Hand-over after a visit to a maker of network switches.

They need a press-fit cage for one QSFP+ module. It stands on the host board over a separate connector, reaches through the front panel, and guides, stops, latches and shields the module. Volume is 500,000 a year. At repair it is pushed out of the board and thrown away.

Interfaces in mm, to SFF-8436 where it applies:
- Module: 18.35 x 8.5. The mouth is 18.65 x 8.8 ±0.1. The latch shoulders lie 29.9 ±0.2 ahead of the stop face, and 10.4 must be free behind that face.
- Board: twelve plated holes of 1.05 ±0.05. The connector's posts are 47.3 behind the mouth. Near row (left from the front): 3.1 behind the posts, 7.6 ahead, then three more at pitch 9. Far row, 19.0 away: 7.6 behind, 3.1 ahead, then three more at 9. Rear pair: 10.6 behind, 5.0 left and 2.2 right of centre.
- Connector: underside open from 4 ahead of its posts.
- Top: 9.7 ±0.1 above the board.
- Panel: cut-out 20 x 10.15 ±0.1, starting 0.15 below the board's top face; 0.8 to 2.6 thick; ports 21 apart.
- Their stock heat sink: opening 12.4 x 30.6, from 16.7 behind the mouth, with a far-side key notch 2.4 x 2.3 at 32.6. Its clip hooks both sides at 21.6 and 42.2, 2.7 below the top, and presses with 20 N.
- Light pipe: two 1.5 holes in the rear, 5 either side of centre, 5 above the board.

Targets:
- Pressed in with 534 N; holds 114 N upward.
- Module pushes 60 N inward; latched, it holds 125 N outward.
- Each latch releases under 6 N. Module goes in under 40 N and out under 30 N, 100 times.
- Shield contacts at the front no more than 4 mm apart.
- Indoor air, −55 to 105 °C. Under 8 g, for the placing machine.

The cage's maker is a stamping shop. Its dies fold everything that crosses a bend line together.

# The design

**What the neighbours leave open**

The module, board and panel fix the envelope. With 0.25 mm walls centred on the pin rows, the bare bay is 18.75 x 8.9 mm, which leaves 0.05 mm a side for a contact foil at the mouth. The floor's underside stands 0.3 mm above the board.

The load cases are:
- seating: 534 N over twelve pins, 44.5 N each
- pull on the module: 125 N over two latches, 62.5 N each
- push on the stops: 60 N over two stops, 30 N each
- heat sink: 20 N through the module on to the floor

**The latch sets the strip thickness**

Each latch is a flap cut from the side wall. It is rooted toward the mouth and points inward and rearward at 8°. The module rides up the slope, and a pull then loads the flap end-on. It is 2.4 mm wide at the root, 1.8 mm at the tip and about 6.8 mm long. The tip stands 0.90 mm into the bay.

| Strip | Force to push flush, 3EI·0.90/L³ | Buckling load, 20.2EI/L² | Verdict |
|---|---|---|---|
| 0.15 mm | 0.7 N | 28 N | buckles below 62.5 N |
| 0.25 mm | 3.4 N | about 129 N | chosen |
| 0.40 mm | 14 N | about 530 N | over 6 N; cage over 9 g |

The force uses the full root width and the buckling load the tip width, with E = 125 GPa and a rigid root. A 5 mm flap in 0.25 mm strip would need 8.4 N. A 9 mm flap would run into the floor's first ear.

Bending is the tight point. A parallel flap on a rigid wall would see 3·125,000·0.25·0.90/(2·6.78²) = 920 MPa. The taper spreads the bending and the wall round the root gives, so I estimate about 620 MPa, still to be tested. That calls for extra-hard nickel silver with a yield of 660 MPa or more. A 6% margin on an estimate shows no pass: the root and slot ends must be worked out, and the flap tapered more if they yield. Bare stainless is strong enough, but its oxide makes a poorer earth contact in the pins.

**Closing the floor past the far pins**

| Floor | Result |
|---|---|
| Folded from the shell's blank | the die would fold three far pins along with the floor |
| Flat plate, welded under the walls only | only the welds hold it up |
| Separate plate with flanges outside the walls | chosen: it snaps on, then is welded |

The plate has two ears on the near side. On the far side it has one ear and three laps between the pins. Two windows a side snap over lanced tabs in the walls. Lugs under the walls' edges set the height of the bay. The floor ends 43 mm from the mouth, and the connector comes up behind it.

An ear has to ride 0.33 mm over its tab. If only the ear bent, it would see over 3,700 MPa (3·125,000·0.25·0.33/(2·2.03²)). The tall wall must therefore do most of the giving, and the floor keeps 0.45 mm away from the near pins so that they can move in.

**Stops that have a second line of defence**

Two stops, each 2.5 mm wide, fold down 1.4 mm from the rear edge of the heat sink window. A plain tab would carry the same root bending, but nothing would catch it once it yields. Each stop is therefore a loop of three bends, with its end tongue standing in a slot in the roof. The tongue's shoulders sit 0.2 mm under the roof and land on it under an overload.

With the module bearing at the top of the 0.35 mm flat, the root sees 30·0.525/(2.5·0.25²/6) = 605 MPa. A load on the middle of the flat gives 806 MPa and one at its foot 1,008, against a yield of 660, so the root can take a set. The stops must be wider, at least 3.9 mm.

**Twelve pins without solder**

Each pin is a needle eye, 1.2 mm wide, for a 1.05 mm hole. Two legs of 0.32 mm close together in the hole. Seating puts 44.5/(2·0.32·0.25) = 278 MPa in them. Shoulders 2.4 mm wide stop on the board. The legs take a set, which is acceptable because the cage is never reused.

**Contact fingers at the mouth**

Fingers cut from the shell strip would see 125,000·0.25/(2·5.625) = 2,800 MPa when pressed flat. In 0.05 mm phosphor bronze the same bow sees 110,000·0.05/(2·5.525) = 500 MPa, against a yield of 700. So the fingers are separate clips.

One long strip above, one below and a short one each side would need two shapes. Six equal clips, 7.7 mm wide, need one: two above, two below and one a side. Each has three fingers inside and three outside. The outer bows stand 0.86 mm off the wall and are squeezed 0.56 mm above, 0.41 mm below and 0.49 mm at the sides.

**Pieces and what their dies ask**

| Piece | Material | Process | What it asks of the shape |
|---|---|---|---|
| Top shell, 1 | nickel silver CuNi18Zn27 R700, 0.25 mm, bare | progressive die | one thickness; inside radius 0.3 mm across the grain, 0.4 mm along it; reliefs beside bends |
| Bottom plate, 1 | same strip | progressive die | inside radius 0.3 mm; ear windows 0.55 mm clear of the bend |
| EMI spring, 6 | phosphor bronze CuSn8 R740, 0.05 mm, tin plated | progressive die, then stress relief | fold radius 0.1 mm; slits 0.3 mm wide |

At 500,000 cages a year, each piece earns its own die. Nothing is bought in but strip. Connector, heat sink, clip and light pipe belong to the host.

**Order of assembly**

1. The shell leaves its die with the rear wall's flaps locked over tabs in the side walls.
2. It lies pins up in a nest that pinches the walls in by about 0.2 mm each.
3. The plate is pushed straight on until its windows snap over the tabs.
4. A mandrel of the bay's size goes in. Each far lap takes four laser spots. The lugs and the mouth's corners are laser welded too.
5. Each spring lays its longer inner leg on the wall and is pushed over the rim. Its two barbs are staked into a hole in the wall.
6. The bay is gauged and the pins are inspected.

**Against the brief**

| Target | Verdict |
|---|---|
| 500,000 a year | three dies; rate to be tested |
| Mouth 18.65 x 8.8 ±0.1 | nominal met; under the 20 N heat sink the floor sags an estimated 0.09 if the module's edges carry it and 0.14 if it is spread evenly, which breaks the 0.1: the floor needs stiffening beads; to be tested |
| Shoulder to stop 29.9 ±0.2 | nominal met; an estimated 0.06 of give at 30 N a stop, to be tested |
| 10.4 behind the stop | nominal met, 10.4 to the rear wall, below the stops' loops (8.05 above the board); tolerance and the connector's top to be checked |
| Pin positions | met, on the given layout |
| Underside open from 4 ahead of the posts | met, 4.3 |
| Top at 9.7 | met, 9.7 at the roof; the fingers at the panel stand higher |
| Panel 0.8 to 2.6 thick | open: the fingers crown 4.3 behind the mouth; the buyer must say where the panel stands |
| Ports 21 apart | nominal met, 20.98 over the free fingers; 0.02 leaves nothing for forming tolerance, so the bow's height must be reworked; to be tested |
| Heat sink, clip and light pipe | met: opening 12.4 x 30.68, notch at 32.6, catches 2.7 below the top, 1.5 holes 5 above the board |
| Contacts at most 4 mm apart | 3.3 round the lower corners; contact at the tolerance limits to be tested |
| 534 N in | 278 MPa in the pin legs; whole cage to be tested |
| 114 N up | about 145 N estimated, to be tested |
| 60 N on the stops | missed on root stress, see above; wider stops, then to be tested |
| 125 N on the latches | buckling load is twice the load; to be tested |
| Latch release under 6 N | 3.4 N at most if pushed at the tip; to be tested with the module's release |
| Module in 40 N, out 30 N | inner fingers add about 18·0.5·0.3 = 2.7 N and the heat sink about 2·20·0.3 = 12 N, the latches 2·3.4·0.44 = 3 N going in; to be tested with the connector |
| 100 cycles; −55 to 105 °C | to be tested |
| Under 8 g | met, 6 g |

Weak spots still open:
- The latch runs close to yield, and the ends of its slots may yield locally. Softer strip will not do.
- Under a pull, the latch tip needs friction of tan 8° = 0.14 on the module's shoulder, or it slides to the floor of the module's pocket; its bending there must be worked out.
- With the module against the other wall, the catch falls from 0.70 to 0.50 mm.
- In the tightest cut-out the top outer fingers take a small set; their 2.7 mm knee needs a wider radius. If the cut-out sits 0.3 mm too high, their squeeze falls to 0.26 mm and contact can be lost at the tolerance limit; the buyer must give that height's tolerance.
- The lower fingers reach 0.56 mm below the board's top face, so the board must start behind them, about 7 mm from the mouth; the buyer has yet to confirm it. The seating ram must clear the upper ones.

design.py (build123d, millimetres) builds the pieces and their assembly, and ends with product, the parts list, where each made piece names the folder of its shop programs. Its other words: bodies: what moves as one, the first standing still; joins: how the copies of a body hold; flexible: thin and springy; order: each copy with the way it comes from, and how far; show: about six seconds of the product at work; stands: false if it is held, hung or bolted down; mounted: what a wall, door or bench holds; set: formed after fitting; part_of: the larger machine; limbs: a latch, tab or flap that bends as part of its piece; yearly: how many are made in a year; spec: the ratings, loads, sizes and flows of such a product.

FILE: design.py
"""Single-port QSFP+ press-fit cage: a top shell, a bottom plate, and six EMI springs round the mouth."""
from math import cos, radians, sin, sqrt

from build123d import *

# Shell and plate: bare strip, rolled hard so that latches and pins spring
STRIP = {"material": "nickel silver", "temper": "CuNi18Zn27 R700 (C77000 extra hard), yield 660 MPa or more"}
T, R, WIDE_R = 0.25, 0.3, 0.4  # thickness, inside radius of the bends across the strip's grain and along it
GAP = 0.02  # where two sheets lap
RELIEF = 0.3  # beside and behind the bends
CORNER = 0.15  # radius of the punches' corners
NEAR, FAR = -1, 1  # the two sides, in x

# Bay: QSFP cage to SFF-8436, for a module of 18.35 x 8.5; the mouth is 18.65 x 8.8 between the springs' bands
BAY_W, BAY_H = 18.75, 8.9
POSTS_Y, POSTS_TO_REAR = 47.3, 10.6  # the connector's posts, datum of the SFF-8436 host layout, and from there to the rear wall's pins
LENGTH = POSTS_Y + POSTS_TO_REAR + T / 2
BEHIND_STOP, STOP_TO_LATCH = 10.4, 29.9
SEATED, PIN_L = 9.7, 2.2  # above and below the board's top face
TOP = PIN_L + SEATED
ROOF, SIDE, BACK = TOP - T, BAY_W / 2, LENGTH - T  # inside faces
FLOOR = ROOF - BAY_H
MID = (ROOF + FLOOR) / 2
LAP = SIDE + T + GAP  # inside face of the ears and flaps
WALL_L = BACK - R - RELIEF

# Pins: SFF-8436 host layout, twelve plated holes of 1.05, rows 19 apart, staggered for cages on both faces of a board
PITCH, SHORT_STEP, LONG_STEP = 9, 3.1, 7.6  # a row's last two pins stand a step before and a step behind the posts
PINS = {side: [POSTS_Y - before - i * PITCH for i in reversed(range(4))] + [POSTS_Y + behind]
        for side, before, behind in ((NEAR, LONG_STEP, SHORT_STEP), (FAR, SHORT_STEP, LONG_STEP))}
REAR_PIN_X, REAR_PITCH = 2.2, 7.2
REAR_PINS = [REAR_PIN_X, REAR_PIN_X - REAR_PITCH]
SHOULDER_W, PIN_W, NECK_R = 2.4, 1.2, 0.1
EYE_Z, LEG_R, LEG_W = 1.25, 2.2, 0.32  # two arched legs

# Roof: heat sink window, and the module's two stops, each folded into a loop whose tongue stands in a slot of the roof
WINDOW_W, WINDOW_Y = 12.4, 16.7
KEY_Y, KEY_W, KEY_DEPTH = 32.6, 2.4, 2.3  # keys the heat sink
STOP_Y = BACK - BEHIND_STOP
STOP_SPAN, STOP_W, STOP_DROP, STOP_RELIEF = 10, 2.5, 1.4, 0.6
STOP_X = (STOP_SPAN - STOP_W) / 2
STOP_SPANS = [(x - STOP_W / 2, x + STOP_W / 2) for x in (-STOP_X, STOP_X)]
STOP_ROOT, STOP_Z = STOP_Y + T + WIDE_R, ROOF - (STOP_DROP - T) / 2
STOP_FACE = STOP_DROP - T - 2 * WIDE_R  # the flat that the module meets
TONGUE_Y, TONGUE_W = STOP_Y + 1.85, 0.9  # its front face
PLAY_FRONT, PLAY_BACK = 0.1, 0.25  # in its slot; the tongue swings up into it from behind
TONGUE_FOOT = STOP_Z - STOP_FACE / 2
OVERBEND_GAP = 0.2  # between the tongue's shoulders and the roof: the loop is closed past square and springs back

# Side walls
LATCH_ROOT, LATCH_KNEE = 10.7, 11.1
LATCH_Z, LATCH_W, LATCH_TIP_W = 6.1, 2.4, 1.8
LATCH_ANGLE, LATCH_SLOT = 8, 0.3  # the tip stands 0.9 into the bay
LATCH_SLOTS = [LATCH_Z + way * (LATCH_W + LATCH_SLOT) / 2 for way in (-1, 1)]
LATCH_SWING = 7.5  # until the tip is flush, as when a module is pushed against that wall
LATCH_TIP = STOP_Y - STOP_TO_LATCH
LATCH_L = (LATCH_TIP - LATCH_KNEE) / cos(radians(LATCH_ANGLE))
LATCH_IN = LATCH_L * sin(radians(LATCH_ANGLE))
LATCH_END = LATCH_KNEE + LATCH_L  # while the flap is flat
CLIP_Y, CATCH_Z, RIB_Z = (21.6, 42.2), 9.6, 7.7  # for a heat sink's clip: catches, and ribs that stop it
CATCH, RIB = (2.2, 1, 25), (2.1, 0.4, 0.3)  # a lance is width, length, rise; an emboss is length, width, height
SIGHT_Z, SIGHT_L, SIGHT_H = 9.85, 3.1, 2  # shows the module against its stops; kept 2 t from the bend

# Rear wall, and the flaps that lock it to the side walls
REAR_SPAN = (R + RELIEF - SIDE, SIDE - R - RELIEF)
REAR_FOOT, FLAP_TOP, FLAP_Y, FLAP_EAR_Y, FLAP_EAR_H = FLOOR - T, 11, 56.4, 53.4, 3.1
FLAP_LOCK, FLAP_LOCK_AT = (1.3, 1.2, 18), (55.3, 5)
LOCK_PLAY, LOCK_END = 0.15, 0.05  # round a tab in its window, and at the end that bears
PIPE_D, PIPE_X = 1.5, 5  # holes for a light pipe's pegs

# Bottom plate. Its flanges lap the outside of both walls, and two a side are ears that snap over tabs. The far wall has laps and a square
# corner at the mouth, not a plain bend: in one blank with the shell, the die's wiper would fold the three far pins along with the floor
NEST_Z = FLOOR + R + 2 * T  # the far wall's edge beside its pins
FLOOR_L, NEST_W, NEST_X, NEST_END = 43, 3.8, 4.6, 42  # a nest is cut out round each far pin
NESTS = [(y - NEST_W / 2, y + NEST_W / 2) for y in PINS[FAR][:3]]
NOTCH_W, NOTCH_X = 2, -6.7  # opposite the first far pin
FIRST_EAR_Y, EAR_W, EAR_TOP = 8.9, 3.4, 6
EAR_Y = {NEAR: (FIRST_EAR_Y, 25.9), FAR: (FIRST_EAR_Y, PINS[FAR][0] + PITCH / 2)}
EAR_LOCK, EAR_LOCK_Z = (1.7, 1.3, 16), 4.4
FIRST_EAR = FIRST_EAR_Y - EAR_W / 2
EARS = [(y - EAR_W / 2, y + EAR_W / 2) for y in EAR_Y[NEAR]]
LAPS = list(zip([y1 for _, y1 in NESTS], [y0 for y0, _ in NESTS[1:]] + [NEST_END]))  # each takes four laser spot welds through to the far wall
FLANGES = {NEAR: EARS, FAR: [EARS[0], *LAPS]}
# Lugs lie under the walls' edges, set the height of the bay and are laser welded there, as are the mouth's corners
LUGS, LUG_OUT = {NEAR: [(14.4, 16.2), (18.2, 20), (32.4, 38), (41.4, FLOOR_L)], FAR: [(EARS[0][1] + 2 * RELIEF, NESTS[0][0])]}, 0.1
PIN_ROOM = 0.45  # between floor and near pins: the walls are pinched in to start the flanges, and give as the ears ride over the tabs

# EMI spring: the outer fingers fill an SFF-8436 bezel of 20 x 10.15, the inner ones press on the module
BRONZE = {"material": "phosphor bronze", "temper": "CuSn8 R740 (C52100 extra spring), yield 700 MPa or more, stress relieved after forming"}
FOIL = 0.05
SPRING_W, SPRING_X, FINGERS, SLIT = 7.7, 4.2, 3, 0.3
SLITS = [(i - FINGERS / 2) * (SPRING_W + SLIT) / FINGERS for i in range(1, FINGERS)]
FOLD_R, BAND, SLIT_Y = 2 * FOIL, 1, 0.9
OUTER, INNER = 1, -1  # the two legs, in z
BOW_FLAT = 0.1  # a finger leaves its band in an arc, not a crease, so that it bears being pressed flat
# A bow is the radius and slope of its knee, and the radius of its crown and the slope behind it
BOWS = {OUTER: (2.7, 27, 4.3, 33),
        INNER: (5.5, 19, 5.5, 26.7)}  # 0.68 high; this leg is longer: it is laid on the wall first and leads the rim in
BARB_Y, BARB = 0.65, (0.9, 0.5, 14)  # lanced in both legs, and staked into the wall once the spring is on
SEAT_Y, SEAT_W, SEAT_L = 0.7, 1.05, 0.6  # the barbs' hole in the wall, whose front edge they bear on


def patch(u0, u1, v0, v1, radius=0):
    """A rectangle between four edges."""
    with BuildSketch() as s:
        with Locations(((u0 + u1) / 2, (v0 + v1) / 2)):
            Rectangle(abs(u1 - u0), abs(v1 - v0))
        if radius:
            fillet(s.vertices(), radius)
    return s.sketch


def lens(width, radius):
    """Between two arcs about the middle of a pin's eye."""
    half = sqrt(radius * width - width ** 2 / 4)
    with BuildSketch() as s:
        with BuildLine():
            for way in (-1, 1):
                ThreePointArc((0, EYE_Z - half), (way * width / 2, EYE_Z), (0, EYE_Z + half))
        make_face()
    return s.sketch


def pin():
    """A needle-eye pin under its shoulder, tip at the origin."""
    with BuildSketch() as s:
        add(lens(PIN_W, LEG_R))
        add(patch(-PIN_W, PIN_W, 0, PIN_L), mode=Mode.INTERSECT)
        add(patch(-SHOULDER_W / 2, SHOULDER_W / 2, PIN_L, NEST_Z))
        tip, shoulder, _ = s.vertices().group_by(Axis.Y)
        fillet(tip + shoulder, NECK_R)
        add(lens(PIN_W - 2 * LEG_W, LEG_R - LEG_W), mode=Mode.SUBTRACT)
        fillet(s.face().inner_wires()[0].vertices(), T / 2)
    return s.sketch


def lock_window(w, l, rise):
    """Takes a lanced tab that points to +y; under load the tab's end bears on its edge."""
    return patch(-w / 2 - LOCK_PLAY, w / 2 + LOCK_PLAY, -l / 2 - LOCK_PLAY, l * cos(radians(rise)) - l / 2 + T / 2 * sin(radians(rise)) + LOCK_END, CORNER)


def tab(w, l, rise, t=T):
    """A lanced tab that points to +y, on a sheet that lies on z = 0."""
    c, s = cos(radians(rise)), sin(radians(rise))
    y, z = l * c - l / 2, l * s + t / 2
    with BuildPart() as p:
        with BuildSketch(Plane.YZ):
            Polygon((-l / 2, 0), (y + s * t / 2, z - c * t / 2), (y - s * t / 2, z + c * t / 2), (-l / 2, t), align=None)
        extrude(amount=w / 2, both=True)
    return p.part


def boss(l, w, h):
    """One face of an oblong emboss with walls at 45 degrees, standing on z = 0."""
    with BuildPart() as p:
        with BuildSketch():
            SlotOverall(l + 2 * h, w + 2 * h)
        extrude(amount=h, taper=45)
    return p.part


def bend(centre, start, axis, spans, radius=R):
    """A quarter turn of sheet about an axis, from the direction start on, over each span."""
    with BuildPart() as p:
        for a, b in spans:
            with BuildSketch(Plane(centre, start, axis).offset(a)):
                Circle(radius + T)
                Circle(radius, mode=Mode.SUBTRACT)
                Rectangle(radius + T, radius + T, align=Align.MIN, mode=Mode.INTERSECT)
            extrude(amount=b - a)
    return p.part


def roof():
    """Outline in x, y."""
    with BuildSketch() as s:
        add(patch(R - SIDE, SIDE - R, 0, WALL_L))
        add(patch(*REAR_SPAN, 0, BACK - WIDE_R))
        add(patch(-WINDOW_W / 2, WINDOW_W / 2, WINDOW_Y, STOP_Y, CORNER), mode=Mode.SUBTRACT)
        add(patch(0, WINDOW_W / 2 + KEY_DEPTH, KEY_Y - KEY_W / 2, KEY_Y + KEY_W / 2, CORNER), mode=Mode.SUBTRACT)
        for x0, x1 in STOP_SPANS:
            add(patch(x0, x1, KEY_Y, STOP_ROOT), mode=Mode.SUBTRACT)
            for x in (x0 - STOP_RELIEF, x1):
                add(patch(x, x + STOP_RELIEF, KEY_Y, STOP_ROOT + RELIEF, T), mode=Mode.SUBTRACT)
        with Locations((-STOP_X, TONGUE_Y), (STOP_X, TONGUE_Y)):
            add(patch(-TONGUE_W / 2 - CORNER, TONGUE_W / 2 + CORNER, -PLAY_FRONT, T + PLAY_BACK, CORNER), mode=Mode.SUBTRACT)
        with Locations((-SPRING_X, SEAT_Y), (SPRING_X, SEAT_Y)):
            RectangleRounded(SEAT_W, SEAT_L, T / 2, mode=Mode.SUBTRACT)
    return s.sketch


def tongues():
    """The ends of the two stops in x, z; under an overload their shoulders land on the roof and prop the loops."""
    with BuildSketch() as s:
        with Locations((-STOP_X, 0), (STOP_X, 0)):
            add(patch(-STOP_W / 2, STOP_W / 2, TONGUE_FOOT, ROOF - OVERBEND_GAP))
            add(patch(-TONGUE_W / 2, TONGUE_W / 2, TONGUE_FOOT, TOP))
        fillet(s.vertices().group_by(Axis.Y)[-1], CORNER)
    return s.sketch


def wall(side):
    """Outline in y, z."""
    end = LATCH_END + LATCH_SLOT
    with BuildSketch() as s:
        add(patch(0, WALL_L, FLOOR, ROOF - R))
        for y0, y1 in FLANGES[side]:
            add(patch(y0 - RELIEF, y1 + RELIEF, 0, FLOOR + R, CORNER), mode=Mode.SUBTRACT)
        if side == FAR:
            for span in (*NESTS, (NEST_END, LENGTH)):
                add(patch(*span, 0, NEST_Z, CORNER), mode=Mode.SUBTRACT)
        with Locations([(y, 0) for y in PINS[side]]):
            add(pin())
        with Locations([((LATCH_ROOT + end) / 2, z) for z in LATCH_SLOTS]):
            SlotOverall(end - LATCH_ROOT, LATCH_SLOT, mode=Mode.SUBTRACT)
        add(patch(LATCH_ROOT + LATCH_SLOT, end, *LATCH_SLOTS), mode=Mode.SUBTRACT)
        with Locations((STOP_Y, SIGHT_Z)):
            SlotOverall(SIGHT_L, SIGHT_H, mode=Mode.SUBTRACT)
        with Locations((SEAT_Y, MID)):
            RectangleRounded(SEAT_L, SEAT_W, T / 2, mode=Mode.SUBTRACT)
    return s.sketch


def latch_outline():
    """Outline in y, z; it tapers, so that it bends along its whole length."""
    half = [(LATCH_ROOT, LATCH_W / 2), (LATCH_KNEE, LATCH_W / 2), (LATCH_END, LATCH_TIP_W / 2)]
    with BuildSketch() as s:
        with Locations((0, LATCH_Z)):
            Polygon(*[(u, -v) for u, v in half], *reversed(half), align=None)
        fillet(s.vertices().group_by(Axis.X)[-1], CORNER)
    return s.sketch


def rear_wall():
    """Outline in x, z."""
    with BuildSketch() as s:
        add(patch(R - LAP, LAP - R, REAR_FOOT, FLAP_TOP))
        add(patch(*REAR_SPAN, FLAP_TOP, ROOF - WIDE_R))
        with Locations([(x, 0) for x in REAR_PINS]):
            add(pin())
        with Locations((-PIPE_X, MID), (PIPE_X, MID)):
            Circle(PIPE_D / 2, mode=Mode.SUBTRACT)
    return s.sketch


def flap():
    """Outline in y, z."""
    z = FLAP_LOCK_AT[1]
    with BuildSketch() as s:
        add(patch(FLAP_Y, BACK - R, REAR_FOOT, FLAP_TOP))
        add(patch(FLAP_EAR_Y, FLAP_Y, z - FLAP_EAR_H / 2, z + FLAP_EAR_H / 2))
        fillet(s.vertices().filter_by_position(Axis.X, FLAP_EAR_Y, FLAP_Y), R)
        with Locations(FLAP_LOCK_AT):
            add(lock_window(*FLAP_LOCK), rotation=90, mode=Mode.SUBTRACT)
    return s.sketch


def lances(side):
    """Place in y, z, turn (0 points up) and sizes of each lanced tab of a side wall."""
    ears = [((y, EAR_LOCK_Z), 0, EAR_LOCK) for y in EAR_Y[side]]
    return [*[((y, CATCH_Z), 180, CATCH) for y in CLIP_Y], *ears, (FLAP_LOCK_AT, 90, FLAP_LOCK)]


def side_wall(side):
    """A wall with its latch and forms, built lying down and then stood up at +x."""
    with BuildPart() as p:
        with BuildSketch(Plane.XZ):
            with BuildLine():
                FilletPolyline((LATCH_ROOT, T / 2), (LATCH_KNEE, T / 2), (LATCH_TIP, T / 2 - LATCH_IN), radius=R + T / 2)
            trace(line_width=T)
        extrude(amount=-TOP)
        extrude(latch_outline(), SIDE, both=True, mode=Mode.INTERSECT)
        extrude(wall(side), T)
        for place, turn, (w, l, rise) in lances(side):
            with Locations(Location(place, turn)):
                Box(w, l, 2 * T, mode=Mode.SUBTRACT)
                add(tab(w, l, rise))
        for z, mode in ((T, Mode.ADD), (0, Mode.SUBTRACT)):
            with Locations([(y, RIB_Z, z) for y in CLIP_Y]):
                add(boss(*RIB), mode=mode)
    return Plane.YZ.offset(SIDE) * p.part


def make_top_shell():
    with BuildPart() as p:
        # roof and stops
        extrude(Plane.XY.offset(ROOF) * roof(), T)
        for z, start in ((ROOF - WIDE_R, (0, 0, 1)), (TONGUE_FOOT, (0, -1, 0))):
            add(bend((0, STOP_ROOT, z), start, (1, 0, 0), STOP_SPANS, WIDE_R))
        for span in STOP_SPANS:
            extrude(Plane.XY.offset(TONGUE_FOOT) * patch(*span, STOP_Y, STOP_Y + T), STOP_FACE)
            extrude(Plane.XY.offset(ROOF - STOP_DROP) * patch(*span, STOP_ROOT, TONGUE_Y - WIDE_R), T)
        add(bend((0, TONGUE_Y - WIDE_R, TONGUE_FOOT), (0, 0, -1), (1, 0, 0), STOP_SPANS, WIDE_R))
        extrude(Plane.XZ.offset(-TONGUE_Y) * tongues(), -T)
        # side walls
        for side, start in ((NEAR, (-1, 0, 0)), (FAR, (0, 0, 1))):
            add(bend((side * (SIDE - R), 0, ROOF - R), start, (0, 1, 0), [(0, WALL_L)]))
        mirror(side_wall(NEAR), Plane.YZ)
        add(side_wall(FAR))
        # rear wall and its flaps
        add(bend((0, BACK - WIDE_R, ROOF - WIDE_R), (0, 1, 0), (1, 0, 0), [REAR_SPAN], WIDE_R))
        extrude(Plane.XZ.offset(-BACK) * rear_wall(), -T)
        for side, start in ((NEAR, (0, 1, 0)), (FAR, (1, 0, 0))):
            add(bend((side * (LAP - R), BACK - R, 0), start, (0, 0, 1), [(REAR_FOOT, FLAP_TOP)]))
            extrude(Plane.YZ.offset(side * LAP) * flap(), side * T)
    return p.part


def floor():
    """Outline in x, y; the connector comes in behind it."""
    with BuildSketch() as s:
        add(patch(PIN_ROOM - SIDE, NEST_X, 0, FLOOR_L))
        fillet(s.vertices().group_by(Axis.Y)[-1].sort_by(Axis.X)[-1], 2 * R)
        add(patch(-SIDE - T, SIDE + T, 0, FIRST_EAR - 2 * RELIEF, CORNER))
        add(patch(0, SIDE - PIN_ROOM, 0, NESTS[0][0]))
        for side in (NEAR, FAR):
            for span in LUGS[side]:
                add(patch(0, side * (LAP + LUG_OUT), *span, CORNER))
            for span in FLANGES[side]:
                add(patch(0, side * (LAP - R), *span))
        add(patch(-LAP, NOTCH_X, PINS[FAR][0] - NOTCH_W / 2, PINS[FAR][0] + NOTCH_W / 2, CORNER), mode=Mode.SUBTRACT)
        with Locations((-SPRING_X, SEAT_Y), (SPRING_X, SEAT_Y)):
            RectangleRounded(SEAT_W, SEAT_L, T / 2, mode=Mode.SUBTRACT)
    return s.sketch


def flanges(side):
    """Outlines in y, z: the ears' windows take the wall's tabs."""
    with BuildSketch() as s:
        for span in FLANGES[side]:
            add(patch(*span, FLOOR + R, EAR_TOP))
        fillet(s.vertices().group_by(Axis.Y)[-1], R)
        with Locations([(y, EAR_LOCK_Z) for y in EAR_Y[side]]):
            add(lock_window(*EAR_LOCK), mode=Mode.SUBTRACT)
    return s.sketch


def make_bottom_plate():
    with BuildPart() as p:
        extrude(Plane.XY.offset(FLOOR) * floor(), -T)
        for side, start in ((NEAR, (0, 0, -1)), (FAR, (1, 0, 0))):
            add(bend((side * (LAP - R), 0, FLOOR + R), start, (0, 1, 0), FLANGES[side]))
            extrude(Plane.YZ.offset(side * LAP) * flanges(side), side * T)
    return p.part


def spring_blank():
    """A U that straddles a wall's rim at y = 0, with bowed fingers on both legs."""
    with BuildPart() as p:
        for leg, (knee_r, up, crown_r, down) in BOWS.items():
            with BuildSketch(Plane.YZ):
                with BuildLine():
                    nose = PolarLine((-FOLD_R - FOIL / 2, 0), T / 2 - FOLD_R, leg * 90)
                    fold = JernArc(nose @ 1, nose % 1, FOLD_R + FOIL / 2, -leg * 90)
                    band = PolarLine(fold @ 1, BAND, 0)
                    knee = JernArc(band @ 1, band % 1, knee_r + FOIL / 2, leg * up)
                    ramp = PolarLine(knee @ 1, BOW_FLAT, leg * up)
                    crown = JernArc(ramp @ 1, ramp % 1, crown_r + FOIL / 2, -leg * (up + down))
                    PolarLine(crown @ 1, BOW_FLAT, -leg * down)
                trace(line_width=FOIL)
            extrude(amount=SPRING_W / 2, both=True)
        with BuildSketch():
            with Locations([(x, SLIT_Y + FIRST_EAR / 2) for x in SLITS]):
                SlotOverall(FIRST_EAR, SLIT, rotation=90)
        extrude(amount=BAY_H, both=True, mode=Mode.SUBTRACT)
    return p.part


def make_emi_spring():
    """The spring as fitted, with a barb staked in from each leg."""
    with BuildPart() as p:
        add(spring_blank())
        with Locations([Rot(Y=turn) * Location((0, BARB_Y, T / 2 + FOIL), (180, 0, 0)) for turn in (0, 180)]):
            Box(*BARB[:2], 2 * FOIL, mode=Mode.SUBTRACT)
            add(tab(*BARB, FOIL))
    return p.part


if __name__ == "__main__":
    spring = make_emi_spring()
    assembly = Compound(children=[
        Location() * make_top_shell(),  # Top shell-1
        Location() * make_bottom_plate(),  # Bottom plate-1
        *[Location((side * SPRING_X, 0, z), (0, turn, 0)) * spring for z, turn in ((FLOOR - T / 2, 180), (ROOF + T / 2, 0)) for side in (NEAR, FAR)],  # EMI spring
        *[Location((side * (SIDE + T / 2), 0, MID), (0, side * 90, 0)) * spring for side in (NEAR, FAR)],  # EMI spring
    ])

SHELL, PLATE = "Top shell-1", "Bottom plate-1"
SPRINGS = [f"EMI spring-{i}" for i in range(1, 7)]
INWARD = [[0, 0, 1]] * 2 + [[0, 0, -1]] * 2 + [[1, 0, 0], [-1, 0, 0]]  # a spring comes from there, lays its inner tips on the wall, and is pushed home
SEATING, PULL_OUT, PUSH, RETENTION = 534, 114, 60, 125  # newtons, never together: cage into the board and out of it, module against stops and latches
LATCHES = {"near latch": NEAR, "far latch": FAR}

product = {
    "name": "QSFP+ press-fit cage",
    "yearly": 500000,
    "pieces": {
        "Top shell": {"folder": "top_shell", **STRIP, "finish": "bare, nickel colour"},
        "Bottom plate": {"folder": "bottom_plate", **STRIP, "finish": "bare, nickel colour"},
        "EMI spring": {"folder": "emi_spring", **BRONZE, "finish": "tin", "flexible": True, "set": True},
    },
    "bodies": {"cage": [SHELL, PLATE, *SPRINGS]},
    "joins": [[PLATE, SHELL, "snap"], [PLATE, SHELL, "weld"], *[[name, PLATE, "stake"] for name in SPRINGS[:2]], *[[name, SHELL, "stake"] for name in SPRINGS[2:]]],
    "limbs": [{"name": name, "of": SHELL, "at": [side * (SIDE + T / 2), LATCH_ROOT, LATCH_Z], "axis": [0, 0, -side], "range": [0, LATCH_SWING],
               "box": [[side * SIDE - 1, LATCH_ROOT, LATCH_SLOTS[0]], [side * SIDE + 1, LATCH_END + LATCH_SLOT / 2, LATCH_SLOTS[1]]]}
              for name, side in LATCHES.items()],
    "order": [{"put": [SHELL]}, {"put": [PLATE], "from": [0, 0, -1], "travel": 10},
              *[{"put": [name], "path": [[0, -7, 0], way, [0, -5, 0]]} for name, way in zip(SPRINGS, INWARD)]],
    # the latches spread as a module goes in, snap back behind it, spread to let it go, and return
    "show": [{"move": dict.fromkeys(LATCHES, swing), "seconds": seconds} for swing, seconds in ((LATCH_SWING, 2), (0, 1), (LATCH_SWING, 1.5), (0, 1.5))],
    "stands": False, "mounted": [SHELL], "part_of": "network switch",  # held by its pins in the host's board
    "spec": {
        "mates": [[SHELL, "QSFP cage"]],  # the pins also mate with the board, and the outer fingers with the bezel
        "size": [58.2, 21, 12.8], "grams": 6,
        "loads": [{"on": SHELL, "newtons": SEATING, "way": [0, 0, -1]}, {"on": SHELL, "newtons": PULL_OUT, "way": [0, 0, 1]},
                  *[{"on": SHELL, "newtons": PUSH / 2, "way": [0, 1, 0], "at": [side * STOP_X, STOP_Y, STOP_Z]} for side in (NEAR, FAR)],
                  *[{"on": SHELL, "newtons": RETENTION / 2, "way": [0, -1, 0], "at": [side * (SIDE + T / 2 - LATCH_IN), LATCH_TIP, LATCH_Z]} for side in (NEAR, FAR)]],
    },
}
